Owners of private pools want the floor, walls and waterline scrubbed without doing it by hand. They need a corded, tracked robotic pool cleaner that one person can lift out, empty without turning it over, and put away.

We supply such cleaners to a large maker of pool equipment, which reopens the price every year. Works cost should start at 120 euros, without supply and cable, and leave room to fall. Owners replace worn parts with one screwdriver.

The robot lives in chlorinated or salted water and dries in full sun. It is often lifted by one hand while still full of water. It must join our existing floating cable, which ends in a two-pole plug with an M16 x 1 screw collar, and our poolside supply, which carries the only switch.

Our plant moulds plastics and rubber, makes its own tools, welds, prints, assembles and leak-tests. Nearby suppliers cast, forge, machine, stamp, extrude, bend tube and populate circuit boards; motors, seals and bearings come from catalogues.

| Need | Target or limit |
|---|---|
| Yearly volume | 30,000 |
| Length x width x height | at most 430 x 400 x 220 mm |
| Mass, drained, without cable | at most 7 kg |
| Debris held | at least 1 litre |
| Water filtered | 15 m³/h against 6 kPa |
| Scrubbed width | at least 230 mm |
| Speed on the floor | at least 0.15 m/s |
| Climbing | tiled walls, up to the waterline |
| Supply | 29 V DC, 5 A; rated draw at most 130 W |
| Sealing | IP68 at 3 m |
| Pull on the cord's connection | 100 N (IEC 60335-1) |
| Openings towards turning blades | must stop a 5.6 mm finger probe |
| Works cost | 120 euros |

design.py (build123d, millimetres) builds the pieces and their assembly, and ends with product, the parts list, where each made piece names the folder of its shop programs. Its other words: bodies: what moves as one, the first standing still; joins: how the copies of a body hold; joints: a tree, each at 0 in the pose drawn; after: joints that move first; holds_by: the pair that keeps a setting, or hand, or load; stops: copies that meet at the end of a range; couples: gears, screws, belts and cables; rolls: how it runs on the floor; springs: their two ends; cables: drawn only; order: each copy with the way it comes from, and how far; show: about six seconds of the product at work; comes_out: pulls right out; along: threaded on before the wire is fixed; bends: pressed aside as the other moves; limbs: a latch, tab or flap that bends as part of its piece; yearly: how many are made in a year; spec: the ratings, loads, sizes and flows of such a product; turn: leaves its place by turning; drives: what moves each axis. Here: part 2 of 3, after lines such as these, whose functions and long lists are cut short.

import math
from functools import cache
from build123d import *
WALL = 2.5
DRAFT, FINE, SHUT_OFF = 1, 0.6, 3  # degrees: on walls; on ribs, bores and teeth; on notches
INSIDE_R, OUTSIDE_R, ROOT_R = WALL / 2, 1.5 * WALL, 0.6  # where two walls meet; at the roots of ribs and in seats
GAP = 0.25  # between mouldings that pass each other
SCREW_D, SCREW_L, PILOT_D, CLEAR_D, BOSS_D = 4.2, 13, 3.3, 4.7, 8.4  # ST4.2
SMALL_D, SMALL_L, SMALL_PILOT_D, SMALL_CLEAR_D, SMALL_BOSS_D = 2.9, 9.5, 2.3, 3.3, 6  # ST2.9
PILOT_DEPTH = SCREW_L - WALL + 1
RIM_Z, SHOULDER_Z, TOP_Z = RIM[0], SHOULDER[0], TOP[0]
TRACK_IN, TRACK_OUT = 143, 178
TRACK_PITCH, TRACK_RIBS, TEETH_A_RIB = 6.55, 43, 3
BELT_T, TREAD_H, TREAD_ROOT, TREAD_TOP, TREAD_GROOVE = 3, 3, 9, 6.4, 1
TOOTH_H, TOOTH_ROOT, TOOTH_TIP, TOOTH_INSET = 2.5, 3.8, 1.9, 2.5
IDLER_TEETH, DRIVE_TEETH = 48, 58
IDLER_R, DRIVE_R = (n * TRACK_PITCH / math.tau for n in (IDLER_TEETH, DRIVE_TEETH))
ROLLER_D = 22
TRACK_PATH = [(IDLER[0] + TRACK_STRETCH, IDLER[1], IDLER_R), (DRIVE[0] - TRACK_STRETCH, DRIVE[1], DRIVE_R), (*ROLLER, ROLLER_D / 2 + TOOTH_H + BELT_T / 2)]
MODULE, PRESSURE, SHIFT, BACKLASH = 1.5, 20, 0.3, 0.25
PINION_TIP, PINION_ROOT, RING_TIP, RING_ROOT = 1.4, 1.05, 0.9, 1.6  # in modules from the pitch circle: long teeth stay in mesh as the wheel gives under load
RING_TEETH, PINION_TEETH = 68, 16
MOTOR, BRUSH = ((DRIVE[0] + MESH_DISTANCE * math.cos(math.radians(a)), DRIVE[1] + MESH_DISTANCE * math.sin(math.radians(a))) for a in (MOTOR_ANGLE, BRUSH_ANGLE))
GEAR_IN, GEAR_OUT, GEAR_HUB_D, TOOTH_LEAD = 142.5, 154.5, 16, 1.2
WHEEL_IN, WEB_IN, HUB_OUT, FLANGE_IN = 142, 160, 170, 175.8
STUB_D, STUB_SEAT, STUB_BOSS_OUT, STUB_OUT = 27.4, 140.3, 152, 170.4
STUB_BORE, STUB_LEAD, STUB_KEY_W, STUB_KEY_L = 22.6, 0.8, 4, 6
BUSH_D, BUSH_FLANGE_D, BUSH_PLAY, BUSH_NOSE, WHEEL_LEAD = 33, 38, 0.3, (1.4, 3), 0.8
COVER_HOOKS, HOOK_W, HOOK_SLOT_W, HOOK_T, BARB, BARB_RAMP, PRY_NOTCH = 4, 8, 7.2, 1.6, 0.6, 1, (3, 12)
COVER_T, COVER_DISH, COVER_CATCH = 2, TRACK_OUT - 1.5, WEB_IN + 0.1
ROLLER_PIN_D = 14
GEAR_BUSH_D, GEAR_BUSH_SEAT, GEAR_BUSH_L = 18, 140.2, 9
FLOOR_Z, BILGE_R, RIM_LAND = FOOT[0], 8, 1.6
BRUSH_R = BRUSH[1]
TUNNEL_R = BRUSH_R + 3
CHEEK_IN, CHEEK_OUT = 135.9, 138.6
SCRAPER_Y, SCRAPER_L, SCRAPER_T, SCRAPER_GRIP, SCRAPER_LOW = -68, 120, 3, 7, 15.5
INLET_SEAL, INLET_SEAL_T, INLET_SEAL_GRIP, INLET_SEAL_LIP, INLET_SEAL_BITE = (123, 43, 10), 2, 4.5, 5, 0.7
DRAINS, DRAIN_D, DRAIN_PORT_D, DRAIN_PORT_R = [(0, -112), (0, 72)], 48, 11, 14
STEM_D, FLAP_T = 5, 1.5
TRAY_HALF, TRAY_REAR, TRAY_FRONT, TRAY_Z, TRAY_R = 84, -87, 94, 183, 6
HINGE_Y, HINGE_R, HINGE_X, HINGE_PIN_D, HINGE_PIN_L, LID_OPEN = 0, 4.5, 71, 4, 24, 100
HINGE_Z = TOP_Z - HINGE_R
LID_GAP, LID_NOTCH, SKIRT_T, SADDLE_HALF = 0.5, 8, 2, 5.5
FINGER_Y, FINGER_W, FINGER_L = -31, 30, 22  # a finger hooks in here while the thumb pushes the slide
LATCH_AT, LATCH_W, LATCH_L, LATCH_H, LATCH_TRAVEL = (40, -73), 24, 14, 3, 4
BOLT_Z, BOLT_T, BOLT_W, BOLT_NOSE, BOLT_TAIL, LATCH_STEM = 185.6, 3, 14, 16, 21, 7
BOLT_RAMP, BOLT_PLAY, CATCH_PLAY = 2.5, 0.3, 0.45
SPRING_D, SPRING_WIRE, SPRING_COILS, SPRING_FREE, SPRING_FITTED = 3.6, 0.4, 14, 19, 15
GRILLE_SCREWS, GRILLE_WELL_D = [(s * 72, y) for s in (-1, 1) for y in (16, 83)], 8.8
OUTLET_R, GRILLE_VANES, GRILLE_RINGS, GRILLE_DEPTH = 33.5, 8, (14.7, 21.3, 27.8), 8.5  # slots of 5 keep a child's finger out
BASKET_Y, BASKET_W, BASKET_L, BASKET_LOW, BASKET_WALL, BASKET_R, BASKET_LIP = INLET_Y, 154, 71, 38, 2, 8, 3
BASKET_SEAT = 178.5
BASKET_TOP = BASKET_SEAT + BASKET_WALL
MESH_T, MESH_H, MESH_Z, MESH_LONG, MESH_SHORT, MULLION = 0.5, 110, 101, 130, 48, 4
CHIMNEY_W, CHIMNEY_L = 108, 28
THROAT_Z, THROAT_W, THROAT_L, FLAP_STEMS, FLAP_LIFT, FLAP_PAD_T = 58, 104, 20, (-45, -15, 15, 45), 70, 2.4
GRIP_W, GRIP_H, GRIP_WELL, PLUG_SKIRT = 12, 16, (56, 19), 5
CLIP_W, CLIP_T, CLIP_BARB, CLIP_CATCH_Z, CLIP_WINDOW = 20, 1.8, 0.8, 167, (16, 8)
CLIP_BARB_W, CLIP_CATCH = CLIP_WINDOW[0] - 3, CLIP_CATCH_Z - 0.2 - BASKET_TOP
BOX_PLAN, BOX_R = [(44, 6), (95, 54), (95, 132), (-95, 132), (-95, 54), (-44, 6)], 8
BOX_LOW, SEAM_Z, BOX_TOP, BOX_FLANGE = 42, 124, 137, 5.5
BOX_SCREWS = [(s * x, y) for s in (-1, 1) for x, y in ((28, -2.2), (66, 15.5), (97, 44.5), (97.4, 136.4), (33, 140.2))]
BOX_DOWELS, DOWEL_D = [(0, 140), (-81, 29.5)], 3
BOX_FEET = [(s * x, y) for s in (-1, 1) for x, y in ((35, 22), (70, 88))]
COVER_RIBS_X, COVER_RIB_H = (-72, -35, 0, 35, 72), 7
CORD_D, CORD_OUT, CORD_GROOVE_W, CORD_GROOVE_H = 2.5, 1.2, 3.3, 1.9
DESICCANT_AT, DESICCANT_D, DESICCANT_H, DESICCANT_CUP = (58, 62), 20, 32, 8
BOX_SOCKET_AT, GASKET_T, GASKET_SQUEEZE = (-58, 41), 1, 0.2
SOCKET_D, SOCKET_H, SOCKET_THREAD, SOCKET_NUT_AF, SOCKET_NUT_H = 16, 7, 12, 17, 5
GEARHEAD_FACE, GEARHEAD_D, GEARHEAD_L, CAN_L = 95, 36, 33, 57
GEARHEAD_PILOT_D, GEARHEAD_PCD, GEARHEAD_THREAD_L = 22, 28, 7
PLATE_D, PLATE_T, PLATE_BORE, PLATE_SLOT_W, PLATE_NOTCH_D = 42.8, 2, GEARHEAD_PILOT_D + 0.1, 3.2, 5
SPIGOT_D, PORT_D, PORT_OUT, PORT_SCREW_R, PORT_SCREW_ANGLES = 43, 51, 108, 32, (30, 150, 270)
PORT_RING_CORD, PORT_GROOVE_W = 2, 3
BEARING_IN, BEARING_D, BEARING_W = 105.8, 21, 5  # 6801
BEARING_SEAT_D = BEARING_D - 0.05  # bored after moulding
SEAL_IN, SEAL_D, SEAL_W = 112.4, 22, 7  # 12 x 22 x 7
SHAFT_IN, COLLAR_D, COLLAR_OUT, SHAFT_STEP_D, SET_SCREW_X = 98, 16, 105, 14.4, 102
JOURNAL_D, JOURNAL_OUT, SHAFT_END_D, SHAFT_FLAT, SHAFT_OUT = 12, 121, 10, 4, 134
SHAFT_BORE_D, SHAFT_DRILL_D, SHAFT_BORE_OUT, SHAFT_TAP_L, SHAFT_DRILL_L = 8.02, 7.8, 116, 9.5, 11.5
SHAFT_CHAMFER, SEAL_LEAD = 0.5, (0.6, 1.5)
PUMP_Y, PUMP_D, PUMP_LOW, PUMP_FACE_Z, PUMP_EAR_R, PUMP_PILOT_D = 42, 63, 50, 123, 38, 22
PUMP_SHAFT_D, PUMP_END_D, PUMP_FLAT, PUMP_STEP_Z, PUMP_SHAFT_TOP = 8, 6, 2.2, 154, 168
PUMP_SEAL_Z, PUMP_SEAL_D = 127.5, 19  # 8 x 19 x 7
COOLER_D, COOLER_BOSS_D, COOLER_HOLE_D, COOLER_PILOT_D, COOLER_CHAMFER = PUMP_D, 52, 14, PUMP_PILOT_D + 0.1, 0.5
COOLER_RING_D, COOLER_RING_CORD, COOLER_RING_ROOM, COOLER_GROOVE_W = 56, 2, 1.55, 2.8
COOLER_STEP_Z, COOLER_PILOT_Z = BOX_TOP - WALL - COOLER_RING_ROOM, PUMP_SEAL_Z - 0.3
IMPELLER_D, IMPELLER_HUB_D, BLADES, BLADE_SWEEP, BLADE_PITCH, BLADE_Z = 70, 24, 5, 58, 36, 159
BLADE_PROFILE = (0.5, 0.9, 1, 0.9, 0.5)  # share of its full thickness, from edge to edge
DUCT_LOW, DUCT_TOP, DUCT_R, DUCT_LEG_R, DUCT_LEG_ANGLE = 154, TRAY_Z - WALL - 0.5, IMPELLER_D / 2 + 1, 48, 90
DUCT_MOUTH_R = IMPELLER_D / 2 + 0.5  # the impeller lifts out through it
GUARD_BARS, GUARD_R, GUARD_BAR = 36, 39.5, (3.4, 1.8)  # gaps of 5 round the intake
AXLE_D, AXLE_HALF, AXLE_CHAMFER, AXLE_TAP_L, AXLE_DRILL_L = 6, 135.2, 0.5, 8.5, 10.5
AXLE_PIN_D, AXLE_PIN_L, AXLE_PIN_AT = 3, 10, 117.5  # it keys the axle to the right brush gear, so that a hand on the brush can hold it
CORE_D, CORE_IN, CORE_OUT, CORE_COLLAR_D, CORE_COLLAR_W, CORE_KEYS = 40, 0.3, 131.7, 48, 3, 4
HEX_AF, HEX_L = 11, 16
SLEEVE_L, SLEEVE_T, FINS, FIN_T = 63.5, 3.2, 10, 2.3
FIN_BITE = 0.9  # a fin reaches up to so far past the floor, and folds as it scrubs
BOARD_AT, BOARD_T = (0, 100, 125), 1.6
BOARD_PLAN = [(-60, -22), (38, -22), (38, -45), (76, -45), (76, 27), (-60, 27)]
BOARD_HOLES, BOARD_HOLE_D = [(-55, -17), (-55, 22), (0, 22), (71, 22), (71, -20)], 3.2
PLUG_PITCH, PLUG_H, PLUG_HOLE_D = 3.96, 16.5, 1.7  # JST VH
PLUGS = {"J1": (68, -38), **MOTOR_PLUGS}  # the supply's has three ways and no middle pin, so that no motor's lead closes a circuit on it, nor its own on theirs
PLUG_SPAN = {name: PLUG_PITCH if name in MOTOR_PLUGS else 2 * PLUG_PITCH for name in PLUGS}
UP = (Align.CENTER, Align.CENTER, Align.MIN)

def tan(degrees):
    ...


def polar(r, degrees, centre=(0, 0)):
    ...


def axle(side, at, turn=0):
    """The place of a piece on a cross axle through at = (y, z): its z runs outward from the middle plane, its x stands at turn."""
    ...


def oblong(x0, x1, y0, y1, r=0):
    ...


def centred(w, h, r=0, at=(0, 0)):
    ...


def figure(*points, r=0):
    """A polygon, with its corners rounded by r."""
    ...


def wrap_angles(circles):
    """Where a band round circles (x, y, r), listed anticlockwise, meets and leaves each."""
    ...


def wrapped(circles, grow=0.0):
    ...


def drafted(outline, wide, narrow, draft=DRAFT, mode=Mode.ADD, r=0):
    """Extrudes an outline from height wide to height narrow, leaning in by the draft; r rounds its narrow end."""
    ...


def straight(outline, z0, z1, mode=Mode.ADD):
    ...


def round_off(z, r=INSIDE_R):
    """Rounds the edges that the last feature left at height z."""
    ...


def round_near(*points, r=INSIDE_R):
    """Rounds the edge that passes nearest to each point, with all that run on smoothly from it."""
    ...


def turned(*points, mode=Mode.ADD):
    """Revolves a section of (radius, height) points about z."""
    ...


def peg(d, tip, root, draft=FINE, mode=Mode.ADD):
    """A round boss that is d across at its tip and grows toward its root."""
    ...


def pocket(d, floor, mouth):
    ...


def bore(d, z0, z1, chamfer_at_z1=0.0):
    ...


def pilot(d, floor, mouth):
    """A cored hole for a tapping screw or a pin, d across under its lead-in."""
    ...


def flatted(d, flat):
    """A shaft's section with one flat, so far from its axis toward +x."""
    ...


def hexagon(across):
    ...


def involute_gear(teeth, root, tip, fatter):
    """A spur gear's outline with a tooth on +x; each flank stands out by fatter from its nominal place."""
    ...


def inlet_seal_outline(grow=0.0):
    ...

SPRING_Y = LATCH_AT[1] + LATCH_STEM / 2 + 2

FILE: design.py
def make_lid():
    """Built about its hinge line."""
    top, under, low = HINGE_R, HINGE_R - WALL, TRAY_Z - HINGE_Z
    half, rear = TRAY_HALF - LID_GAP, TRAY_REAR + LID_GAP - HINGE_Y
    outline = lambda inset: oblong(-half + inset, half - inset, rear + inset, 20, TRAY_R - LID_GAP - inset)
    with BuildPart() as lid:
        drafted(outline(0), 0, top)
        drafted(outline(0), 0, low, r=SKIRT_T / 2)
        fillet(lid.edges().group_by(Axis.Z)[-1], 0.8)
        drafted(outline(SKIRT_T), low, under, FINE, Mode.SUBTRACT, INSIDE_R)
        straight(oblong(-TRAY_HALF, TRAY_HALF, -LID_NOTCH + 0.6, 30), low, top, Mode.SUBTRACT)
        drafted(oblong(-half + 1, half - 1, -LID_NOTCH - 1.4, -LID_NOTCH + 0.4), under, under - 7, FINE)
        straight(oblong(-HINGE_X, HINGE_X, -LID_NOTCH, 0), under, top)
        with BuildSketch(Plane.YZ):  # the round edge, which turns in its gap
            Circle(HINGE_R)
            Circle(under, mode=Mode.SUBTRACT)
            Rectangle(HINGE_R, HINGE_R, align=(Align.MIN, Align.MIN), mode=Mode.INTERSECT)
        extrude(amount=HINGE_X, both=True)
        with Locations(axle(1, (0, 0)), axle(-1, (0, 0))):
            peg(2 * HINGE_R, HINGE_X, HINGE_X - HINGE_PIN_L / 2 - 2, 0)
        for s in (-1, 1):
            straight(centred(HINGE_PIN_L / 2 + 2, HINGE_R, 0, (s * (HINGE_X - HINGE_PIN_L / 4 - 1), -HINGE_R / 2)), 0, under)
        with Locations(axle(1, (0, 0)), axle(-1, (0, 0))):
            pilot(HINGE_PIN_D + 0.35, HINGE_X - HINGE_PIN_L / 2 - 0.2, HINGE_X)
        for x in (-45, -15, 15):
            drafted(oblong(x - 0.75, x + 0.75, rear + 1, -LID_NOTCH - 1), under, under - 5, FINE)
        with GridLocations(2 * HINGE_X - HINGE_PIN_L / 2 - 2, 0, 2, 1):  # ribs that carry the knuckles
            drafted(oblong(-0.8, 0.8, rear + 1, -HINGE_PIN_D / 2 - 1), under, under - 6, FINE)
            drafted(oblong(-0.8, 0.8, rear + 8, -2 * LID_NOTCH), under, BASKET_TOP + BASKET_WALL + 0.3 - HINGE_Z, FINE)  # and hold the basket on its seal
        with Locations((LATCH_AT[0], FINGER_Y - HINGE_Y)):
            straight(centred(FINGER_W, FINGER_L, 8), under, top, Mode.SUBTRACT)
            drafted(centred(FINGER_W + 2, FINGER_L + 2, 9), top, top - 1.2, 45, Mode.SUBTRACT)
        with Locations((LATCH_AT[0], LATCH_AT[1] - HINGE_Y)):
            straight(oblong(-LATCH_STEM / 2 - 0.2, LATCH_STEM / 2 + 0.2, -LATCH_STEM / 2, LATCH_STEM / 2 + LATCH_TRAVEL), under, top, Mode.SUBTRACT)
            drafted(oblong(-BOLT_W / 2 - 0.35, BOLT_W / 2 + 0.35, -BOLT_NOSE, -5), low, BOLT_Z + BOLT_T + BOLT_PLAY - HINGE_Z, FINE, Mode.SUBTRACT)
        with Locations((LATCH_AT[0], SPRING_Y - HINGE_Y)):  # the spring's channel
            channel = BOLT_Z + BOLT_T + BOLT_PLAY - HINGE_Z
            drafted(oblong(-SPRING_D / 2 - 1.8, SPRING_D / 2 + 1.8, LATCH_TRAVEL + 0.5, SPRING_FITTED + 1.8), under, channel, FINE)
            drafted(oblong(-SPRING_D / 2 - 0.25, SPRING_D / 2 + 0.25, 0, SPRING_FITTED + 0.04), channel, under, FINE, Mode.SUBTRACT)
    return lid.part


def make_latch_slide():
    """The thumb slide; it lies on z = 0."""
    stem_end = BOLT_Z + BOLT_T - TOP_Z
    with BuildPart() as slide:
        drafted(centred(LATCH_W, LATCH_L, 2), 0, LATCH_H, 2)
        with BuildSketch(Plane.XZ):  # the thumb's hollow, deepest right of its middle
            with Locations((2, 1.7 + 75)):
                Circle(75)
        extrude(amount=LATCH_L, both=True, mode=Mode.SUBTRACT)
        drafted(centred(LATCH_STEM, LATCH_STEM, 1), 0, stem_end, FINE)
        pilot(SMALL_PILOT_D, 0.6, stem_end)
    return slide.part


def make_latch_bolt():
    """It stands on z = 0, about its screw"""
    with BuildPart() as bolt:
        with BuildSketch(Plane.YZ):  # the nose's underside is the lead-in
            add(figure((-BOLT_NOSE, BOLT_T), (-BOLT_NOSE, BOLT_RAMP), (-BOLT_NOSE + BOLT_RAMP, 0), (BOLT_TAIL, 0), (BOLT_TAIL, BOLT_T)))
        extrude(amount=BOLT_W / 2, both=True)
        sleeve_top = TOP_Z - WALL - BOLT_PLAY - BOLT_Z
        drafted(centred(LATCH_STEM + 4, LATCH_STEM + 4, 1.5), BOLT_T, sleeve_top, FINE)
        drafted(centred(LATCH_STEM + 0.15, LATCH_STEM + 0.15, 1), sleeve_top, BOLT_T, FINE, Mode.SUBTRACT)
        bore(SMALL_CLEAR_D, 0, BOLT_T)
    return bolt.part


def make_latch_spring():
    with BuildPart() as spring:  # the room that its coils take
        Cylinder(SPRING_D / 2, SPRING_FITTED, align=UP)
        Cylinder(SPRING_D / 2 - SPRING_WIRE, SPRING_FITTED, align=UP, mode=Mode.SUBTRACT)
    return spring.part


def make_outlet_grille():
    """Built about the pump's axis, with its top at z = 0. It comes off from above, to free the impeller. Its ears shut the hinge pins in, and its edge stops the lid"""
    half, seat, low = TRAY_HALF - LID_GAP, TRAY_Z - TOP_Z, -GRILLE_DEPTH
    edge = HINGE_Y - PUMP_Y + HINGE_R * (1 - math.cos(math.radians(LID_OPEN))) / math.sin(math.radians(LID_OPEN))
    with BuildPart() as grille:
        with BuildSketch():
            add(oblong(-half, half, -80, TRAY_FRONT - LID_GAP - PUMP_Y, TRAY_R - LID_GAP))
            add(oblong(-TRAY_HALF, TRAY_HALF, -90, HINGE_Y - PUMP_Y - SADDLE_HALF), mode=Mode.SUBTRACT)
            add(oblong(-HINGE_X - LID_GAP, HINGE_X + LID_GAP, -90, edge), mode=Mode.SUBTRACT)
        extrude(amount=-WALL)
        peg(2 * DUCT_MOUTH_R + 1.8, seat, -WALL)  # the nozzle stands on the tray's floor
        round_off(-WALL)
        peg(2 * OUTLET_R, 0, seat, 5, Mode.SUBTRACT)
        for r in GRILLE_RINGS:
            turned((r - 0.8, 0), (r + 0.8, 0), (r + 0.7, low + 2), (r - 0.7, low + 2))
        with PolarLocations(0, GRILLE_VANES):  # the vanes take the swirl out of the jet
            drafted(oblong(7.5, OUTLET_R + 1.5, -0.8, 0.8), 0, low, FINE)
        peg(18, low, 0)
        pocket(14, -WALL, low)
        round_off(-WALL, ROOT_R)
        with Locations((0, -PUMP_Y)):
            with Locations(*GRILLE_SCREWS):
                peg(GRILLE_WELL_D + 3.6, seat, -WALL)
                round_off(-WALL, ROOT_R)
                pocket(GRILLE_WELL_D, seat + WALL, 0)
                bore(CLEAR_D, seat, seat + WALL)
            (x, y0), (_, y1) = GRILLE_SCREWS[-2:]
            for rib in (oblong(-x + 5, x - 5, y1 - 0.75, y1 + 0.75), *(oblong(s * x - 0.75, s * x + 0.75, y0 + 5, y1 - 5) for s in (-1, 1))):
                drafted(rib, -WALL, -WALL - 5, FINE)
    return grille.part


# ======================================================================== Tracks and wheels
def track_stations():
    """The place of each inner tooth on the belt's middle line, from the idler's rearmost point on: (y, z, outward angle)."""
    angles, runs = wrap_angles(TRACK_PATH), []
    for k, (circle, (meet, leave)) in enumerate(zip(TRACK_PATH, angles)):
        after = TRACK_PATH[(k + 1) % len(TRACK_PATH)]
        runs.append((circle, meet, leave, math.radians(leave - meet) * circle[2], math.dist(polar(circle[2], leave, circle), polar(after[2], leave, after))))
    length, count, stations = sum(arc + line for *_, arc, line in runs), TRACK_RIBS * TEETH_A_RIB, []
    for k in range(count):
        s = (math.radians((180 - angles[0][0]) % 360) * IDLER_R + k * length / count) % length
        for circle, meet, leave, arc, line in runs:
            if s <= arc + line:
                turn = min(meet + math.degrees(s / circle[2]), leave)
                stations.append((*polar(max(s - arc, 0), turn + 90, polar(circle[2], turn, circle)), turn))
                break
            s -= arc + line
    return stations


def make_track():
    """The endless track before it is stretched over its wheels; z runs across it. Its mould follows the running outline, not a circle"""
    half, skin, top = (TRACK_OUT - TRACK_IN) / 2, BELT_T / 2, BELT_T / 2 + TREAD_H
    ridge = (TREAD_TOP - 2 * TREAD_GROOVE) / 3
    side = [(skin - 0.8, TREAD_ROOT / 2 + 0.3), (top, TREAD_TOP / 2), (top, ridge / 2 + TREAD_GROOVE), (top - TREAD_GROOVE, ridge / 2 + TREAD_GROOVE - 0.1), (top - TREAD_GROOVE, ridge / 2 + 0.1), (top, ridge / 2)]
    with BuildPart() as rib:
        straight(figure(*side, *[(h, -w) for h, w in side[::-1]]), -half, half)
        with Locations(Plane.XZ):
            straight(oblong(-top, top + 0.1, -half, half, 2), -TREAD_ROOT, TREAD_ROOT, Mode.INTERSECT)
    with BuildPart() as tooth:
        root = TOOTH_ROOT / 2 + (TOOTH_ROOT - TOOTH_TIP) / 2 * 0.5 / TOOTH_H
        straight(figure((0.5 - skin, root), (-skin - TOOTH_H, TOOTH_TIP / 2), (-skin - TOOTH_H, -TOOTH_TIP / 2), (0.5 - skin, -root)), TOOTH_INSET - half, half - TOOTH_INSET)
    places = [Location((y, z, 0), turn) for y, z, turn in track_stations()]
    with BuildPart() as track:
        straight(wrapped(TRACK_PATH, skin), -half, half)
        straight(wrapped(TRACK_PATH, -skin), -half, half, Mode.SUBTRACT)
        with Locations(*places[::TEETH_A_RIB]):
            add(rib.part)
        with Locations(*places):
            add(tooth.part)
    return track.part


def rim_sizes(teeth):
    """A track wheel's radii: its lands, the inside of its rim, and the circle of its windows and of the cover's hooks."""
    land = teeth * TRACK_PITCH / math.tau - BELT_T / 2 + (FLANGE_IN - TRACK_IN) / 2 * tan(FINE)  # true to pitch at half width; the draft leads the track to the flange
    inside = land - TOOTH_H - 0.3 - WALL
    return land, inside, (inside + BUSH_FLANGE_D / 2) / 2


def track_wheel(teeth, ring_gear):
    """A spoked wheel with grooves for the track's teeth, one of them on +x, and a guide flange outboard."""
    land, inside, middle = rim_sizes(teeth)
    web_out, floor = WEB_IN + WALL, land - TOOTH_H - 0.3
    with BuildPart() as wheel:
        sections = []
        for z, less in ((WHEEL_IN, (FLANGE_IN - WHEEL_IN) * tan(FINE)), (FLANGE_IN, 0)):
            groove = [(land - less, -TOOTH_ROOT / 2 - 0.2 - 0.7 * less), (floor - less, -TOOTH_TIP / 2 - 0.1 - 0.7 * less)]
            groove += [(r, -w) for r, w in groove[::-1]]
            sections.append(Face(Wire.make_polygon([(*polar(r, 360 * k / teeth + math.degrees(w / r)), z) for k in range(teeth) for r, w in groove])))
        loft(sections, ruled=True)
        straight(Face(Wire.make_circle(land - 0.05)), FLANGE_IN, TRACK_OUT)
        turned((land - 2 * WHEEL_LEAD, WHEEL_IN), (land + 1, WHEEL_IN), (land + 1, WHEEL_IN + 2 * WHEEL_LEAD + 1), mode=Mode.SUBTRACT)
        pocket(2 * inside - 0.3, web_out, TRACK_OUT)
        round_off(web_out)
        if ring_gear:
            pitch, more = MODULE * RING_TEETH / 2, (WEB_IN - WHEEL_IN) * tan(FINE)
            loft([Pos(0, 0, z) * involute_gear(RING_TEETH, pitch - RING_TIP * MODULE + m, pitch + RING_ROOT * MODULE + m, m) for z, m in ((WHEEL_IN, more), (WEB_IN, 0))], ruled=True, mode=Mode.SUBTRACT)
            peg(2 * (pitch - TOOTH_LEAD), WHEEL_IN + 1.5 * TOOTH_LEAD, WHEEL_IN, 45, Mode.SUBTRACT)
        else:
            pocket(2 * inside - 0.6, WEB_IN, WHEEL_IN)
            round_off(WEB_IN)
        for end, root in ((WHEEL_IN, WEB_IN), (HUB_OUT, web_out)):
            peg(BUSH_FLANGE_D + 0.6, end, root)
            round_off(root)
        with PolarLocations(0, 2 * COVER_HOOKS, 90 / COVER_HOOKS):
            drafted(oblong(BUSH_D / 2 + 1, inside + 1, -0.85, 0.85), web_out, HUB_OUT - 1, FINE)
        pocket(BUSH_D + BUSH_PLAY, HUB_OUT, WHEEL_IN)
        peg(BUSH_D, WHEEL_IN + WHEEL_LEAD + 0.4, WHEEL_IN, 45, Mode.SUBTRACT)
        with BuildSketch(Plane.XY.offset(WEB_IN)):
            with PolarLocations(middle - 1, COVER_HOOKS, 180 / COVER_HOOKS):
                Circle(0.27 * middle)
            with PolarLocations(middle - 1.4, COVER_HOOKS):
                Rectangle(3, HOOK_SLOT_W)
        extrude(amount=WALL, mode=Mode.SUBTRACT)
    return wheel.part


def make_drive_wheel():
    return track_wheel(DRIVE_TEETH, True)


def make_idler_wheel():
    return track_wheel(IDLER_TEETH, False)


def pry_notch(r):
    with BuildPart() as notch:
        drafted(centred(PRY_NOTCH[1], 2 * PRY_NOTCH[0], 0, (0, r)), TRACK_OUT, HUB_OUT - 1, SHUT_OFF)
    return notch.part


def hook_window():
    """The window over a cover's hook, and the way down from it to the barb; its sides lean, as the hook's do."""
    with BuildPart() as window:
        drafted(oblong(-1.3, 3, -HOOK_W / 2, HOOK_W / 2), COVER_DISH, COVER_CATCH - BARB_RAMP, SHUT_OFF)
    return window.part


def wheel_cover(teeth):
    """A dished cover whose four hooks snap behind the wheel's web; their backs slope, so that it is prised off at its notch"""
    _, inside, hook = rim_sizes(teeth)
    r, top, t, dish, catch = inside - 0.5, TRACK_OUT, COVER_T, COVER_DISH, COVER_CATCH
    with BuildPart() as arm:
        with Locations(Plane.XZ):
            straight(figure((-0.3, dish), (0, catch), (BARB + 0.1, catch - BARB_RAMP), (BARB + 0.1, catch - BARB_RAMP - 0.5), (-0.5, catch - 4), (-HOOK_T, catch - 4), (-HOOK_T - 0.7, dish)), -HOOK_W, HOOK_W)
        drafted(centred(HOOK_W, HOOK_W), dish, catch - 4, SHUT_OFF, Mode.INTERSECT)
    with BuildPart() as cover:
        face = [(0, top), (19, top), (23, dish), (r - 8, dish), (r - 5, top - 0.3), (r - 0.15, top - 0.3)]
        turned(*face, (r, HUB_OUT - 1), (r - t + 0.2, HUB_OUT - 1), (r - t, top - 0.3 - t), *[(x, z - t) for x, z in face[-2::-1]])
        round_near((r - t, 0, top - 0.3 - t), r=t / 2)
        with PolarLocations(hook, COVER_HOOKS):
            add(hook_window(), mode=Mode.SUBTRACT)
            add(arm.part)
        round_near(*[(*polar(hook - HOOK_T - 0.7, 360 * k / COVER_HOOKS), dish - t) for k in range(COVER_HOOKS)], r=t / 2)
        add(pry_notch(r), mode=Mode.SUBTRACT)
    return cover.part


def make_drive_wheel_cover():
    return wheel_cover(DRIVE_TEETH)


def make_idler_wheel_cover():
    return wheel_cover(IDLER_TEETH)


def make_wheel_bush():
    end = STUB_OUT - 0.1
    with BuildPart() as bush:
        peg(BUSH_D, end, STUB_SEAT)
        peg(BUSH_FLANGE_D, STUB_SEAT, WHEEL_IN - 0.2, 0)
        pocket(STUB_D + 0.15, end, STUB_SEAT)
        with PolarLocations(0, 2):
            drafted(oblong(STUB_BORE / 2 + STUB_LEAD, BUSH_D / 2 - 1, 0.1 - STUB_KEY_W / 2, STUB_KEY_W / 2 - 0.1), end, STUB_OUT - STUB_KEY_L + 0.5, FINE)
        nose = BUSH_D / 2 - BUSH_NOSE[0]  # its cone draws the track tight as the wheel is pushed on
        turned((nose, end), (nose + 2 * BUSH_NOSE[0], end), (nose + 2 * BUSH_NOSE[0], end - 2 * BUSH_NOSE[1]), mode=Mode.SUBTRACT)
    return bush.part


def make_wheel_cap():
    under, tube = STUB_OUT + 0.1, STUB_BORE - 0.8
    with BuildPart() as cap:
        peg(BUSH_FLANGE_D + 3, under + WALL, under)
        peg(tube, STUB_BOSS_OUT, under)
        round_off(under)
        fillet(cap.edges().group_by(Axis.Z)[0], OUTSIDE_R)
        pocket(tube - 2 * WALL + 0.4, STUB_BOSS_OUT + WALL, under + WALL)
        round_off(STUB_BOSS_OUT + WALL)
        fillet(cap.edges().group_by(Axis.Z)[-1].sort_by(SortBy.RADIUS)[0], OUTSIDE_R)
        bore(CLEAR_D, STUB_BOSS_OUT, STUB_BOSS_OUT + WALL)
    return cap.part


def make_support_roller():
    start, end = WHEEL_IN + 0.2, FLANGE_IN - 0.2
    with BuildPart() as roller:
        peg(ROLLER_D, start, end, -FINE)
        peg(ROLLER_D + 2 * TOOTH_H - 0.4, start, TRACK_IN + TOOTH_INSET - 0.6, 0)
        pocket(ROLLER_PIN_D + 0.2, start, end)
    return roller.part


def make_roller_pin():
    start = CHEEK_OUT + 0.6
    with BuildPart() as pin:
        peg(ROLLER_PIN_D - 0.3, start, FLANGE_IN)
        peg(ROLLER_D - 3, TRACK_OUT, FLANGE_IN)
        pocket(BOSS_D + 0.2, STUB_BOSS_OUT, start)
        pocket(BOSS_D + 0.6, STUB_BOSS_OUT + WALL, TRACK_OUT)
        bore(CLEAR_D, STUB_BOSS_OUT, STUB_BOSS_OUT + WALL)
    return pin.part


# ======================================================================== Pinions and brush
def pinion_blank(hub_end, floor):
    """Sixteen teeth, one on +x, with a lead-in for the ring gear, on a hub that passes the hull's wall; a well leads down to the screw."""
    pitch, less = MODULE * PINION_TEETH / 2, (GEAR_OUT - GEAR_IN) * tan(FINE)
    root, tip = pitch - PINION_ROOT * MODULE, pitch + PINION_TIP * MODULE
    with BuildPart() as gear:
        loft([Pos(0, 0, z) * involute_gear(PINION_TEETH, root - m, tip - m, less / 2 - BACKLASH / 4 - m) for z, m in ((GEAR_IN, 0), (GEAR_OUT, less))], ruled=True)
        peg(GEAR_HUB_D - GAP, GEAR_IN, hub_end, -FINE)
        chamfer(gear.edges().group_by(Axis.Z)[0], 0.5)
        turned((tip - TOOTH_LEAD, GEAR_OUT), (tip + TOOTH_LEAD, GEAR_OUT), (tip + TOOTH_LEAD, GEAR_OUT - 2 * TOOTH_LEAD), mode=Mode.SUBTRACT)
        pocket(9.8, floor, GEAR_OUT)
        pocket(15.5, GEAR_IN + WALL, GEAR_OUT)
    return gear.part


def make_drive_pinion():
    with BuildPart() as pinion:
        add(pinion_blank(JOURNAL_OUT + 0.5, SHAFT_OUT + WALL))
        drafted(flatted(SHAFT_END_D + 0.3, SHAFT_FLAT + 0.15), JOURNAL_OUT + 0.5, SHAFT_OUT, FINE, Mode.SUBTRACT)
        bore(4.4, SHAFT_OUT, SHAFT_OUT + WALL)
    return pinion.part


def make_brush_gear():
    hub_end, floor, shoulder = CORE_OUT + 0.2, AXLE_HALF - 0.2, GEAR_BUSH_SEAT + 1.4
    with BuildPart() as gear:
        add(pinion_blank(hub_end, floor))
        turned((GEAR_HUB_D / 2 - 1, shoulder), (GEAR_HUB_D / 2 + 2, shoulder), (GEAR_HUB_D / 2 + 2, GEAR_IN), (GEAR_HUB_D / 2 - 1, GEAR_IN))  # runs against the bush's flange
        drafted(hexagon(HEX_AF), hub_end, hub_end - HEX_L, FINE)
        pocket(AXLE_D + 0.2, floor, hub_end - HEX_L)
        drafted(centred(2 * HEX_AF, AXLE_PIN_D + 0.3), hub_end - HEX_L, AXLE_PIN_AT + AXLE_PIN_D / 2 + 1.1, FINE, Mode.SUBTRACT)  # the slot for the axle's pin; the left gear's stays empty
    return gear.part


CORE_MID = (CORE_IN + CORE_OUT) / 2


def make_brush_core():
    with BuildPart() as core:
        for end, way in ((CORE_IN, -1), (CORE_OUT, 1)):
            root = CORE_MID + way * CORE_COLLAR_W / 2
            peg(CORE_D, root, end, -FINE)
            with PolarLocations(0, CORE_KEYS):
                drafted(oblong(CORE_D / 2 - 2, CORE_D / 2 + 1.4, -1.7, 1.7), root, end, FINE)
            pocket(CORE_D - 5.6, root, end)
        peg(CORE_COLLAR_D, CORE_MID - CORE_COLLAR_W / 2, root, 0)
        peg(HEX_AF + 4.6, CORE_OUT, root)
        with PolarLocations(0, CORE_KEYS, 45):
            drafted(oblong(HEX_AF / 2 + 1, CORE_D / 2 - 1.5, -1.2, 1.2), root, CORE_OUT - 8, FINE)
        peg(HEX_AF + 0.1, CORE_OUT, root, -FINE, Mode.SUBTRACT)
        drafted(hexagon(HEX_AF + 0.25), CORE_OUT, CORE_OUT - HEX_L - 0.5, FINE, Mode.SUBTRACT)
        bore(AXLE_D + 0.2, CORE_MID - CORE_COLLAR_W / 2, root, 0.5)
    return core.part


def make_brush_sleeve():
    """Soft fins on a tube that is stretched over the core, against its collar at z = 0."""
    with BuildPart() as sleeve:
        peg(CORE_D + 2 * SLEEVE_T, 0, SLEEVE_L, -FINE)
        with PolarLocations(0, FINS):
            drafted(oblong(CORE_D / 2, BRUSH_R + FIN_BITE, -FIN_T / 2, FIN_T / 2), 0, SLEEVE_L, FINE)
        peg(CORE_D - 1, 0, SLEEVE_L, -FINE, Mode.SUBTRACT)
        with PolarLocations(0, CORE_KEYS):
            drafted(oblong(CORE_D / 2 - 3, CORE_D / 2 + 1.5, -1.8, 1.8), 0, SLEEVE_L, FINE, Mode.SUBTRACT)
    return sleeve.part


def tapped(d, pitch, mouth, tap_depth, drill_depth, way):
    """A blind tapped hole with its drilled end."""
    core = (d - pitch) / 2
    turned(*[(r, mouth + way * z) for r, z in ((0, 0), (d / 2, 0), (d / 2, tap_depth), (core, tap_depth), (core, drill_depth), (0, drill_depth + core / tan(59)))], mode=Mode.SUBTRACT)


def make_brush_axle():
    with BuildPart() as rod:
        Cylinder(AXLE_D / 2, 2 * AXLE_HALF)
        chamfer(rod.edges().filter_by(GeomType.CIRCLE), AXLE_CHAMFER)
        for way in (-1, 1):
            tapped(3, 0.5, way * AXLE_HALF, AXLE_TAP_L, AXLE_DRILL_L, -way)
        with Locations(Location((0, 0, AXLE_PIN_AT), (0, 90, 0))):
            bore(AXLE_PIN_D, -AXLE_D, AXLE_D)
    return rod.part


# ======================================================================== Basket, flaps, scraper
def mesh_places():
    """The four mesh panels lie flush in the basket's inner faces: (plane with its z outward, width)."""
    back = BASKET_WALL + (BASKET_SEAT - MESH_Z) * tan(DRAFT)
    places = []
    for turn, half, width in ((90, BASKET_L / 2, MESH_LONG), (270, BASKET_L / 2, MESH_LONG), (0, BASKET_W / 2, MESH_SHORT), (180, BASKET_W / 2, MESH_SHORT)):
        places.append((Plane((*polar(half - back, turn), MESH_Z), x_dir=(*polar(1, turn + 90), 0), z_dir=(*polar(1, turn), -tan(DRAFT))), width))
    return places


def basket_outline(inset=0.0):
    return centred(BASKET_W - 2 * inset, BASKET_L - 2 * inset, BASKET_R - inset)


FLAP_STEM_Y = CHIMNEY_L / 2 - 3
THROAT_Y = -3

def make_filter_basket():
    with BuildPart() as basket:
        drafted(basket_outline(), BASKET_SEAT, BASKET_LOW)
        fillet(basket.edges().group_by(Axis.Z)[0], 3)
        straight(basket_outline(-BASKET_LIP), BASKET_SEAT, BASKET_TOP)
        drafted(basket_outline(BASKET_WALL * (1 - tan(DRAFT))), BASKET_TOP, BASKET_LOW + BASKET_WALL, mode=Mode.SUBTRACT)
        drafted(centred(CHIMNEY_W + 2 * BASKET_WALL, CHIMNEY_L + 2 * BASKET_WALL, 6), BASKET_LOW, THROAT_Z)  # the chimney stands over the inlet, with a gutter of 15 to 17 all round
        drafted(centred(CHIMNEY_W, CHIMNEY_L, 4), BASKET_LOW, THROAT_Z - BASKET_WALL, mode=Mode.SUBTRACT)
        straight(centred(THROAT_W, THROAT_L, 4, (0, THROAT_Y)), THROAT_Z - BASKET_WALL, THROAT_Z, Mode.SUBTRACT)
        with Locations(*[(x, FLAP_STEM_Y) for x in FLAP_STEMS]):
            bore(3, THROAT_Z - BASKET_WALL, THROAT_Z)
        with Locations(Plane.YZ):  # windows for the lid's clips
            for way in (-1, 1):
                straight(centred(*CLIP_WINDOW, 0.8, (0, CLIP_CATCH_Z - CLIP_WINDOW[1] / 2)), way * (BASKET_W / 2 - 4), way * BASKET_W / 2, Mode.SUBTRACT)
        for plane, width in mesh_places():
            columns = round(width / MESH_SHORT)
            w, h = (width - 2 * MULLION + MULLION) / columns, (MESH_H - MULLION) / 2
            with BuildSketch(plane):
                with GridLocations(w, h, columns, 2):
                    RectangleRounded(w - MULLION, h - MULLION, 3)
            extrude(amount=BASKET_WALL + 1, mode=Mode.SUBTRACT)
            with Locations(plane):
                straight(centred(width, MESH_H), -0.5, MESH_T, Mode.SUBTRACT)
    return basket.part


def mesh_panel(width):
    with BuildPart() as panel:
        Box(width, MESH_H, MESH_T, align=UP)
    return panel.part


def make_long_filter_mesh():
    return mesh_panel(MESH_LONG)


def make_short_filter_mesh():
    return mesh_panel(MESH_SHORT)


def make_basket_lid():
    """It shuts the basket and carries it by the bar between two finger wells. Its clips are pressed in from outside, and the whole mouth lies open. Its underside is at z = 0."""
    face, catch = BASKET_W / 2 - BASKET_WALL - 0.1, CLIP_CATCH
    end, wall_at_catch = catch - CLIP_WINDOW[1] - 1.5, face + catch * tan(DRAFT)
    with BuildPart() as clip:
        drafted(oblong(face - CLIP_T - 0.5, face, -CLIP_W / 2, CLIP_W / 2), 0, end)
        with Locations(Plane.XZ):
            nose = wall_at_catch + 0.1 + CLIP_BARB
            straight(figure((wall_at_catch - 0.5, catch), (nose, catch), (nose, catch - 2.5), (wall_at_catch - 0.5, catch - 7)), -CLIP_BARB_W / 2, CLIP_BARB_W / 2)
    with BuildPart() as lid:
        straight(basket_outline(-BASKET_LIP), 0, BASKET_WALL)
        drafted(basket_outline(BASKET_WALL + 0.2), 0, -PLUG_SKIRT, 3)
        drafted(basket_outline(BASKET_WALL + 1.9), -PLUG_SKIRT, 0, mode=Mode.SUBTRACT)
        with PolarLocations(0, 2):
            drafted(oblong(face - 4, face + 2, -CLIP_W / 2 - 2, CLIP_W / 2 + 2), -PLUG_SKIRT, 0, SHUT_OFF, Mode.SUBTRACT)
            add(clip.part)
        with GridLocations(0, GRIP_W + GRIP_WELL[1], 1, 2):
            drafted(centred(GRIP_WELL[0] + 2 * BASKET_WALL, GRIP_WELL[1] + 2 * BASKET_WALL, 7), 0, -GRIP_H)
            drafted(centred(*GRIP_WELL, 5), BASKET_WALL, BASKET_WALL - GRIP_H, mode=Mode.SUBTRACT)
    return lid.part


def make_inlet_seal():
    """Its foot stands in the hull's groove, on z = 0. The basket bends its lip down, and the water presses that against the basket's floor."""
    tip = BASKET_LOW + INLET_SEAL_BITE - FLOOR_Z - WALL
    outside = [(INLET_SEAL_T + 0.2, 0), (INLET_SEAL_T + 0.2, INLET_SEAL_GRIP), (-INLET_SEAL_LIP, tip)]
    inside = [(-0.2, 0), (-0.2, INLET_SEAL_GRIP + 0.3), (-INLET_SEAL_LIP - 0.3, tip - 0.5), (-INLET_SEAL_LIP, tip)]
    with BuildPart() as seal:
        for section, mode in ((outside, Mode.ADD), (inside, Mode.SUBTRACT)):
            loft([Pos(0, 0, z) * inlet_seal_outline(grow) for grow, z in section], ruled=True, mode=mode)
    return seal.part


def barbed_stem(d, grip, way):
    turned(*[(r, way * z) for r, z in ((0, 0), (d / 2 - 0.05, 0), (d / 2 - 0.05, grip), (d / 2 + 0.6, grip), (d / 2 + 0.6, grip + 0.6), (d / 4, grip + 3), (0, grip + 3))])


def make_inlet_flap():
    """It lies on the basket's throat, at z = 0, and lifts with the flow; its thick pad bears the water above it when the robot is lifted."""
    with BuildPart() as flap:
        straight(oblong(-THROAT_W / 2 - 3, THROAT_W / 2 + 3, THROAT_Y - THROAT_L / 2 - 3, FLAP_STEM_Y + 4, 5), 0, 1)
        drafted(oblong(-THROAT_W / 2 - 2.5, THROAT_W / 2 + 2.5, THROAT_Y - THROAT_L / 2 - 2.5, THROAT_Y + THROAT_L / 2 - 2, 4.5), 1, FLAP_PAD_T, 10)
        with Locations(*[(x, FLAP_STEM_Y) for x in FLAP_STEMS]):
            barbed_stem(3, BASKET_WALL, -1)
    return flap.part


def make_drain_flap():
    """An umbrella valve on the hull's skin, at z = 0: suction holds it shut, and trapped water opens it."""
    with BuildPart() as flap:
        turned((0, 0), (DRAIN_D / 2, 0), (DRAIN_D / 2, -0.8), (STEM_D, -FLAP_T), (0, -FLAP_T))
        barbed_stem(STEM_D, WALL, 1)
    return flap.part


def scraper_section():
    low, grip = SCRAPER_LOW - FLOOR_Z, SCRAPER_T / 2 + 0.25
    return [(ROOT_R - grip, 0), (-grip, -ROOT_R), (-grip, -SCRAPER_GRIP), (-0.8, -SCRAPER_GRIP - 1.5), (0.6, low), (1.8, low), (grip, -SCRAPER_GRIP), (grip, -ROOT_R), (grip - ROOT_R, 0)]


def make_scraper():
    with BuildPart() as strip:
        with BuildSketch(Plane.YZ):
            add(figure(*scraper_section()))
        extrude(amount=SCRAPER_L / 2, both=True)
    return strip.part


# ======================================================================== Sealed motor box
def box_outline(inset=0.0):
    with BuildSketch() as outline:
        add(figure(*BOX_PLAN, r=BOX_R))
        if inset:
            offset(amount=-inset)
    return outline.sketch


def box_flange():
    with BuildSketch() as outline:
        add(box_outline(-BOX_FLANGE))
        with Locations(*BOX_SCREWS, *BOX_DOWELS):
            Circle(BOSS_D / 2 + 0.6)
    return outline.sketch


@cache
def box_body(inset=0.0):
    with BuildPart() as body:
        drafted(box_outline(inset), SEAM_Z, BOX_LOW + inset)
        fillet(body.edges().group_by(Axis.Z)[0], 4.5 - inset)
        with Locations(axle(1, BRUSH)):
            bore(2 * (TUNNEL_R + WALL + 3 + inset), -TRACK_OUT, TRACK_OUT)
        fillet(body.faces().filter_by(GeomType.CYLINDER).sort_by(SortBy.AREA)[-1].edges(), OUTSIDE_R - inset)
    return body.part


def port_screws():
    return [polar(PORT_SCREW_R, a) for a in PORT_SCREW_ANGLES]


def port(side):
    """The place of a drive's port, with its y upward."""
    return axle(side, MOTOR, 0 if side > 0 else 180)


def make_motor_box():
    wall, floor = GEARHEAD_FACE - 1.8, BOX_LOW + WALL
    with BuildPart() as lugs:  # round a port, for the screws of its seal housing
        with PolarLocations(0, len(PORT_SCREW_ANGLES), PORT_SCREW_ANGLES[0]):
            drafted(oblong(PORT_D / 2 - 1, PORT_SCREW_R, -1, 1), wall, PORT_OUT - 1, FINE)
        with Locations(*port_screws()):
            peg(BOSS_D, PORT_OUT, wall)
            pilot(PILOT_D, GEARHEAD_FACE, PORT_OUT)
    with BuildPart() as box:
        straight(box_flange(), SEAM_Z - 3, SEAM_Z)
        loft([Pos(0, 0, SEAM_Z - 3) * box_outline(-BOX_FLANGE + 0.5), Pos(0, 0, SEAM_Z - 4.5) * box_outline(0.5)], ruled=True)
        add(box_body())
        fillet(box.edges(Select.LAST).filter_by_position(Axis.Z, SEAM_Z - 4.5, SEAM_Z - 4), ROOT_R)
        with Locations(port(1), port(-1)):
            peg(PORT_D, PORT_OUT, wall)
        fillet(box.edges(Select.LAST).filter_by(GeomType.ELLIPSE), ROOT_R)
        with Locations(*BOX_SCREWS):
            peg(BOSS_D, SEAM_Z - PILOT_DEPTH - 2, SEAM_Z - 1)
            pilot(PILOT_D, SEAM_Z - PILOT_DEPTH, SEAM_Z)
        with Locations(*BOX_DOWELS):
            bore(DOWEL_D + 0.15, SEAM_Z - 3, SEAM_Z, 0.4)
        with Locations(*BOX_FEET):
            peg(BOSS_D, FLOOR_Z + WALL, floor)
            round_off(BOX_LOW)
            pilot(PILOT_D, FLOOR_Z + WALL + PILOT_DEPTH, FLOOR_Z + WALL)
        add(box_body(WALL), mode=Mode.SUBTRACT)
        with Locations(port(1), port(-1)):  # a port for each drive: the motor plate seats at its bottom, the O-ring in its mouth
            add(lugs.part)
            pocket(SPIGOT_D + 0.1, GEARHEAD_FACE, PORT_OUT)
            bore(SPIGOT_D + 1.6 * PORT_RING_CORD, PORT_OUT - PORT_GROOVE_W, PORT_OUT, 0.5)
            with PolarLocations(SPIGOT_D / 2, 2):  # keys for the plate's notches
                peg(PLATE_NOTCH_D - 0.3, GEARHEAD_FACE + PLATE_T - 0.2, GEARHEAD_FACE)
            bore(GEARHEAD_D + 1, GEARHEAD_FACE - 6, GEARHEAD_FACE)
        with BuildSketch(Plane.XY.offset(SEAM_Z)):
            add(box_outline(-CORD_OUT - CORD_GROOVE_W / 2))
            add(box_outline(-CORD_OUT + CORD_GROOVE_W / 2), mode=Mode.SUBTRACT)
        extrude(amount=-CORD_GROOVE_H, mode=Mode.SUBTRACT)
        with Locations(DESICCANT_AT):
            peg(DESICCANT_D + 3, floor + DESICCANT_CUP, floor)
            bore(DESICCANT_D - 0.6, floor, floor + DESICCANT_CUP, 0.5)
    return box.part


def pump_ears():
    return [polar(PUMP_EAR_R, a) for a in range(45, 360, 90)]


def duct_legs():
    return [polar(DUCT_LEG_R, DUCT_LEG_ANGLE + a) for a in range(0, 360, 120)]


def board_screws():
    return [(BOARD_AT[0] - u, BOARD_AT[1] + v) for u, v in BOARD_HOLES]


def make_box_cover():
    ceiling, groove = BOX_TOP - WALL, COOLER_RING_D / 2 + COOLER_RING_CORD + 0.1
    with BuildPart() as room:
        drafted(box_outline(WALL), SEAM_Z, ceiling, 2)
        with Locations((0, PUMP_Y)):
            peg(COOLER_D + 1 + 2 * WALL, ceiling - COVER_RIB_H - 1, ceiling, mode=Mode.SUBTRACT)  # a collar round the cooling plate bears the squeeze of its O-ring
        fillet(room.edges().group_by(Axis.Z)[-1], INSIDE_R)
    with BuildPart() as cover:
        straight(box_flange(), SEAM_Z, SEAM_Z + WALL)
        drafted(box_outline(), SEAM_Z, BOX_TOP, 2, r=OUTSIDE_R)
        round_off(SEAM_Z + WALL)
        add(room.part, mode=Mode.SUBTRACT)
        with Locations((0, PUMP_Y)):
            with Locations(*duct_legs()):
                peg(BOSS_D, DUCT_LOW, BOX_TOP)
        round_off(BOX_TOP, ROOT_R)
        for root, tip, inset in ((ceiling, ceiling - COVER_RIB_H, 1.5), (BOX_TOP, BOX_TOP + COVER_RIB_H, 4.2)):  # ribs on both sides bear the water's pressure
            for x in COVER_RIBS_X:
                with BuildSketch(mode=Mode.PRIVATE) as rib:
                    add(oblong(x - 0.9, x + 0.9, 0 if x else PUMP_Y + COOLER_D / 2 + 1, BOX_PLAN[2][1]))
                    add(box_outline(inset), mode=Mode.INTERSECT)
                drafted(rib.sketch, root, tip, FINE)
        with Locations(*BOX_SCREWS):
            bore(CLEAR_D, SEAM_Z, SEAM_Z + WALL)
        with Locations(*BOX_DOWELS):
            turned((0, SEAM_Z), (DOWEL_D / 2, SEAM_Z), (DOWEL_D / 2, SEAM_Z - 2.4), (DOWEL_D / 2 - 0.5, SEAM_Z - 3), (0, SEAM_Z - 3))
        with Locations((0, PUMP_Y)):
            with Locations(*pump_ears()):
                peg(BOSS_D, PUMP_FACE_Z, ceiling)
                pilot(PILOT_D, PUMP_FACE_Z + PILOT_DEPTH, PUMP_FACE_Z)
            pocket(COOLER_D + 1, COOLER_STEP_Z + GAP, ceiling - COVER_RIB_H - 1)
            round_off(COOLER_STEP_Z + GAP, ROOT_R)
            turned((groove - COOLER_GROOVE_W, COOLER_STEP_Z), (groove, COOLER_STEP_Z), (groove, ceiling), (groove - COOLER_GROOVE_W, ceiling), mode=Mode.SUBTRACT)
            pocket(COOLER_BOSS_D + 0.25, BOX_TOP, COOLER_STEP_Z)
            with Locations(*duct_legs()):
                pilot(PILOT_D, BOX_TOP + 1, DUCT_LOW)
        with Locations(*board_screws()):
            peg(SMALL_BOSS_D, BOARD_AT[2], ceiling)
            pilot(SMALL_PILOT_D, BOARD_AT[2] + SMALL_L - 0.5, BOARD_AT[2])
        with Locations(BOX_SOCKET_AT):
            bore(SOCKET_THREAD + 0.2, ceiling, BOX_TOP)
    return cover.part


def make_cooling_plate():
    """It lies on the pump motor's face, on thermal paste, and its top is washed by the pump's intake: 21 W warm it 7 K over the pool, and the can about 30 K.
    The motor's pilot and the shaft seal share its bore; its O-ring presses it on the motor."""
    c, seal_top = COOLER_CHAMFER, PUMP_SEAL_Z + SEAL_W
    with BuildPart() as plate:
        turned((0, PUMP_FACE_Z), (COOLER_D / 2 - c, PUMP_FACE_Z), (COOLER_D / 2, PUMP_FACE_Z + c), (COOLER_D / 2, COOLER_STEP_Z),
               (COOLER_BOSS_D / 2, COOLER_STEP_Z), (COOLER_BOSS_D / 2, BOX_TOP - c), (COOLER_BOSS_D / 2 - c, BOX_TOP), (0, BOX_TOP))
        bore(COOLER_PILOT_D, COOLER_PILOT_Z, PUMP_FACE_Z, c)
        bore(PUMP_SEAL_D, seal_top, COOLER_PILOT_Z, c)
        bore(COOLER_HOLE_D, seal_top, BOX_TOP)
    return plate.part


def make_motor_plate():
    with BuildPart() as plate:
        with BuildSketch():
            Circle(PLATE_D / 2)
            Circle(PLATE_BORE / 2, mode=Mode.SUBTRACT)
            with PolarLocations(GEARHEAD_PCD / 2 - 2, 4, 45):
                SlotCenterToCenter(4, PLATE_SLOT_W, mode=Mode.SUBTRACT)
            with PolarLocations(SPIGOT_D / 2, 2):
                Circle(PLATE_NOTCH_D / 2, mode=Mode.SUBTRACT)
        extrude(amount=PLATE_T)
    return plate.part


def make_seal_housing():
    """It plugs a port, holds the motor plate down, and carries the output bearing and the lip seal in one bore."""
    start, end, shoulder = GEARHEAD_FACE + PLATE_T, SEAL_IN + SEAL_W + 0.5, BEARING_IN + BEARING_W
    with BuildPart() as housing:
        with BuildSketch(Plane.XY.offset(PORT_OUT)):
            Circle(PORT_D / 2)
            with PolarLocations(PORT_SCREW_R - 4, len(PORT_SCREW_ANGLES), PORT_SCREW_ANGLES[0]):
                SlotCenterToCenter(8, BOSS_D + 1.6)
            with Locations(*port_screws()):
                Circle(CLEAR_D / 2, mode=Mode.SUBTRACT)
        extrude(amount=WALL)
        turned((0, start), (SPIGOT_D / 2 - 0.6, start), (SPIGOT_D / 2 - 0.1, start + 1), (SPIGOT_D / 2, PORT_OUT), (0, PORT_OUT))
        pocket(SPIGOT_D - 2 * WALL, PORT_OUT, start)
        for tip in (BEARING_IN - 0.5, end):
            peg(SEAL_D + 2 * WALL, tip, PORT_OUT + 1)
        bore(BEARING_SEAT_D, shoulder, BEARING_IN - 0.5, 0.5)
        bore(SEAL_D, SEAL_IN, end, 0.5)
        bore(BEARING_D - 2.4, shoulder, SEAL_IN)
    return housing.part


def make_output_shaft():
    """Its flat, and the set screw that bears on the gearhead's flat, lie toward +x."""
    with BuildPart() as shaft:
        with BuildSketch(Plane.XZ):
            add(figure((0, SHAFT_IN), (COLLAR_D / 2, SHAFT_IN), (COLLAR_D / 2, COLLAR_OUT), (SHAFT_STEP_D / 2, COLLAR_OUT), (SHAFT_STEP_D / 2, BEARING_IN), (JOURNAL_D / 2, BEARING_IN),
                       (JOURNAL_D / 2, JOURNAL_OUT - SEAL_LEAD[1]), (JOURNAL_D / 2 - SEAL_LEAD[0], JOURNAL_OUT), (SHAFT_END_D / 2, JOURNAL_OUT), (SHAFT_END_D / 2, SHAFT_OUT), (0, SHAFT_OUT)))
        revolve(axis=Axis.Z)
        chamfer(shaft.edges().group_by(Axis.Z)[-1], SHAFT_CHAMFER)
        r, drilled = SHAFT_DRILL_D / 2, SHAFT_BORE_OUT + 0.6
        turned((0, SHAFT_IN), (r, SHAFT_IN), (r, drilled), (0, drilled + r / tan(59)), mode=Mode.SUBTRACT)
        bore(SHAFT_BORE_D, SHAFT_BORE_OUT, SHAFT_IN, SHAFT_CHAMFER)
        tapped(4, 0.7, SHAFT_OUT, SHAFT_TAP_L, SHAFT_DRILL_L, -1)
        straight(oblong(SHAFT_FLAT, JOURNAL_D, -JOURNAL_D, JOURNAL_D), JOURNAL_OUT, SHAFT_OUT, Mode.SUBTRACT)
        with Locations(Location((0, 0, SET_SCREW_X), (0, 90, 0))):
            bore(4, 0, COLLAR_D)
    return shaft.part


def make_control_board():
    with BuildPart() as board:
        with BuildSketch():
            add(figure(*BOARD_PLAN, r=2))
            with Locations(*BOARD_HOLES):
                Circle(BOARD_HOLE_D / 2, mode=Mode.SUBTRACT)
            for name, at in PLUGS.items():
                with Locations(at):
                    with GridLocations(PLUG_SPAN[name], 0, 2, 1):
                        Circle(PLUG_HOLE_D / 2, mode=Mode.SUBTRACT)
        extrude(amount=BOARD_T)
    return board.part


# ======================================================================== Pump
def blade_sections(corners, profile):
    """Radial sections along one blade's helix; corners are (radius, height above the helix)."""
    turns = [BLADE_SWEEP * k / (len(profile) - 1) for k in range(len(profile))]
    return [Face(Wire.make_polygon([(*polar(r, a), BLADE_Z + BLADE_PITCH * a / 360 + share * h) for r, h in corners])) for a, share in zip(turns, profile)]


def under_parting(inner, outer):
    """What lies under the impeller's parting line over one blade's share of the turn: the line rises along the blade's middle, and falls to the next blade's edge."""
    gap, rise, low = 360 / BLADES - BLADE_SWEEP, BLADE_PITCH * BLADE_SWEEP / 360, PUMP_STEP_Z
    ramps = []
    for first, sweep_angle, z0, z1 in ((0, BLADE_SWEEP, BLADE_Z, BLADE_Z + rise), (BLADE_SWEEP, gap, BLADE_Z + rise, BLADE_Z)):
        stations = [(first + share * sweep_angle, z0 + share * (z1 - z0)) for share in (0, 0.25, 0.5, 0.75, 1)]
        ramps.append(Solid.make_loft([Wire.make_polygon([(*polar(r, a), h) for r, h in ((inner, low), (outer, low), (outer, z), (inner, z))]) for a, z in stations]))
    return ramps


def make_impeller():
    """Five blades on a right-hand helix: turned clockwise, as seen from above, it drives the water up: about 15 m3/h against 6 kPa, at 2800 rpm and 0.18 N m."""
    hub, tip, top = IMPELLER_HUB_D / 2, IMPELLER_D / 2, PUMP_SHAFT_TOP + WALL
    with BuildPart() as blade:
        loft(blade_sections([(hub - 1, -1.5), (tip, -0.9), (tip, 0.9), (hub - 1, 1.5)], BLADE_PROFILE))
    with BuildPart() as relief:  # under the parting line the hub's draft runs the other way
        add(under_parting(hub - 1, hub + 1))
        peg(IMPELLER_HUB_D - 1.4, BLADE_Z - 16, top, DRAFT, Mode.SUBTRACT)
    with BuildPart() as impeller:
        peg(IMPELLER_HUB_D, BLADE_Z - 2, top, -DRAFT)
        fillet(impeller.edges().group_by(Axis.Z)[-1], 1)
        with PolarLocations(0, BLADES):
            add(relief.part, mode=Mode.SUBTRACT)
        peg(IMPELLER_HUB_D - 2 * WALL - 0.6, PUMP_SHAFT_TOP, BLADE_Z - 2, 1.5, Mode.SUBTRACT)
        peg(PUMP_END_D + 4.6, PUMP_STEP_Z + 0.5, PUMP_SHAFT_TOP)
        drafted(flatted(PUMP_END_D + 0.3, PUMP_FLAT + 0.15), PUMP_STEP_Z + 0.5, PUMP_SHAFT_TOP, FINE, Mode.SUBTRACT)
        bore(3.3, PUMP_SHAFT_TOP, top)
        with PolarLocations(0, BLADES):
            add(blade.part)
    return impeller.part


def make_pump_duct():
    """It ends just under the tray's floor. Bars hang from its bell mouth, and keep fingers from the blades while the basket is out."""
    bell, t = 6, 2.2
    with BuildPart() as guard:
        for turn in (360 * (k + 0.5) / GUARD_BARS for k in range(GUARD_BARS)):
            x, y = polar(GUARD_R, turn)
            over_rib = min(abs(x - rib) for rib in COVER_RIBS_X) < 3  # of the box cover
            with Locations(Location((x, y, 0), turn)):
                drafted(centred(*GUARD_BAR), DUCT_LOW + WALL, BOX_TOP + 1 + over_rib * COVER_RIB_H, FINE)
    with BuildPart() as duct:
        with BuildSketch(Plane.XZ):
            with BuildLine():
                throat, mouth = (DUCT_R + 0.1, DUCT_LOW + bell - 1), (DUCT_R + bell, DUCT_LOW)
                RadiusArc(mouth, throat, bell)
                Polyline(throat, (DUCT_MOUTH_R, DUCT_TOP), (DUCT_MOUTH_R + t, DUCT_TOP), (throat[0] + t, throat[1]))
                RadiusArc((throat[0] + t, throat[1]), (mouth[0], DUCT_LOW + WALL), t - bell)
                Line((mouth[0], DUCT_LOW + WALL), mouth)
            make_face()
        revolve(axis=Axis.Z)
        add(guard.part)
        with PolarLocations(DUCT_LEG_R, 3, DUCT_LEG_ANGLE):
            straight(oblong(DUCT_R + 4.5 - DUCT_LEG_R, 6.2, -6.2, 6.2, 2), DUCT_LOW, DUCT_LOW + WALL)
            peg(BOSS_D + 3.7, DUCT_LOW - 2, DUCT_LOW)
            bore(BOSS_D + 0.5, DUCT_LOW, DUCT_LOW - 2, 0.4)
            bore(CLEAR_D, DUCT_LOW, DUCT_LOW + WALL)
    return duct.part


# ======================================================================== Bought parts
def pan_screw(d, length, head_d, head_h, point, wing=0):
    wing = wing or 0.2 * d  # the width of its cross recess
    with BuildPart() as screw:
        tip = [(0.1 * d, -length), (d / 2, 0.8 * d - length)] if point else [(0.38 * d, -length), (d / 2, 0.12 * d - length)]
        turned((0, -length), *tip, (d / 2, 0), (head_d / 2, 0), (head_d / 2, head_h), (0, head_h))
        fillet(screw.edges().group_by(Axis.Z)[-1], 0.5 * head_h)
        with BuildSketch(Plane.XY.offset(head_h)):
            Rectangle(0.5 * head_d, wing)
            Rectangle(wing, 0.5 * head_d)
        extrude(amount=-0.55 * head_h, mode=Mode.SUBTRACT)
    return screw.part


def make_screw():
    return pan_screw(SCREW_D, SCREW_L, 8, 3.49, True)


def make_small_screw():
    return pan_screw(SMALL_D, SMALL_L, 5.5, 2.41, True)


def make_m3_screw():
    return pan_screw(3, 8, 5.6, 2.4, False, 0.2 * SCREW_D)  # it takes the ST4.2's No. 2 bit


def make_pinion_screw():
    return pan_screw(4, 10, 8, 3.1, False)


def make_set_screw():
    with BuildPart() as screw:
        turned((0, -5), (1.55, -5), (2, -4.52), (2, 0), (0, 0))
        straight(hexagon(2), -2, 0, Mode.SUBTRACT)
    return screw.part


def ring(bore_d, outer_d, height):
    with BuildPart() as part:
        Cylinder(outer_d / 2, height, align=UP)
        Cylinder(bore_d / 2, height, align=UP, mode=Mode.SUBTRACT)
    return part.part


def make_axle_washer():
    return ring(3.2, 9, 0.8)


def make_axle_pin():
    with BuildPart() as pin:
        Cylinder(AXLE_PIN_D / 2, AXLE_PIN_L, align=UP)
        chamfer(pin.edges().filter_by(GeomType.CIRCLE), 0.4)
    return pin.part


def make_bearing_inner_ring():
    return ring(JOURNAL_D, 14.9, BEARING_W)


def make_bearing_outer_ring():
    return ring(15.3, BEARING_D, BEARING_W)


def make_hinge_pin():
    with BuildPart() as pin:
        Cylinder(HINGE_PIN_D / 2, HINGE_PIN_L, align=UP)
        chamfer(pin.edges().filter_by(GeomType.CIRCLE), 0.4)
    return pin.part


def make_gear_bush():
    """The flange's underside is at z = 0."""
    r, end = GEAR_BUSH_D / 2, 1 - GEAR_BUSH_L
    with BuildPart() as bush:
        turned((GEAR_HUB_D / 2, end), (r - 0.4, end), (r, end + 0.8), (r, 0), (12, 0), (12, 1), (GEAR_HUB_D / 2, 1))
    return bush.part
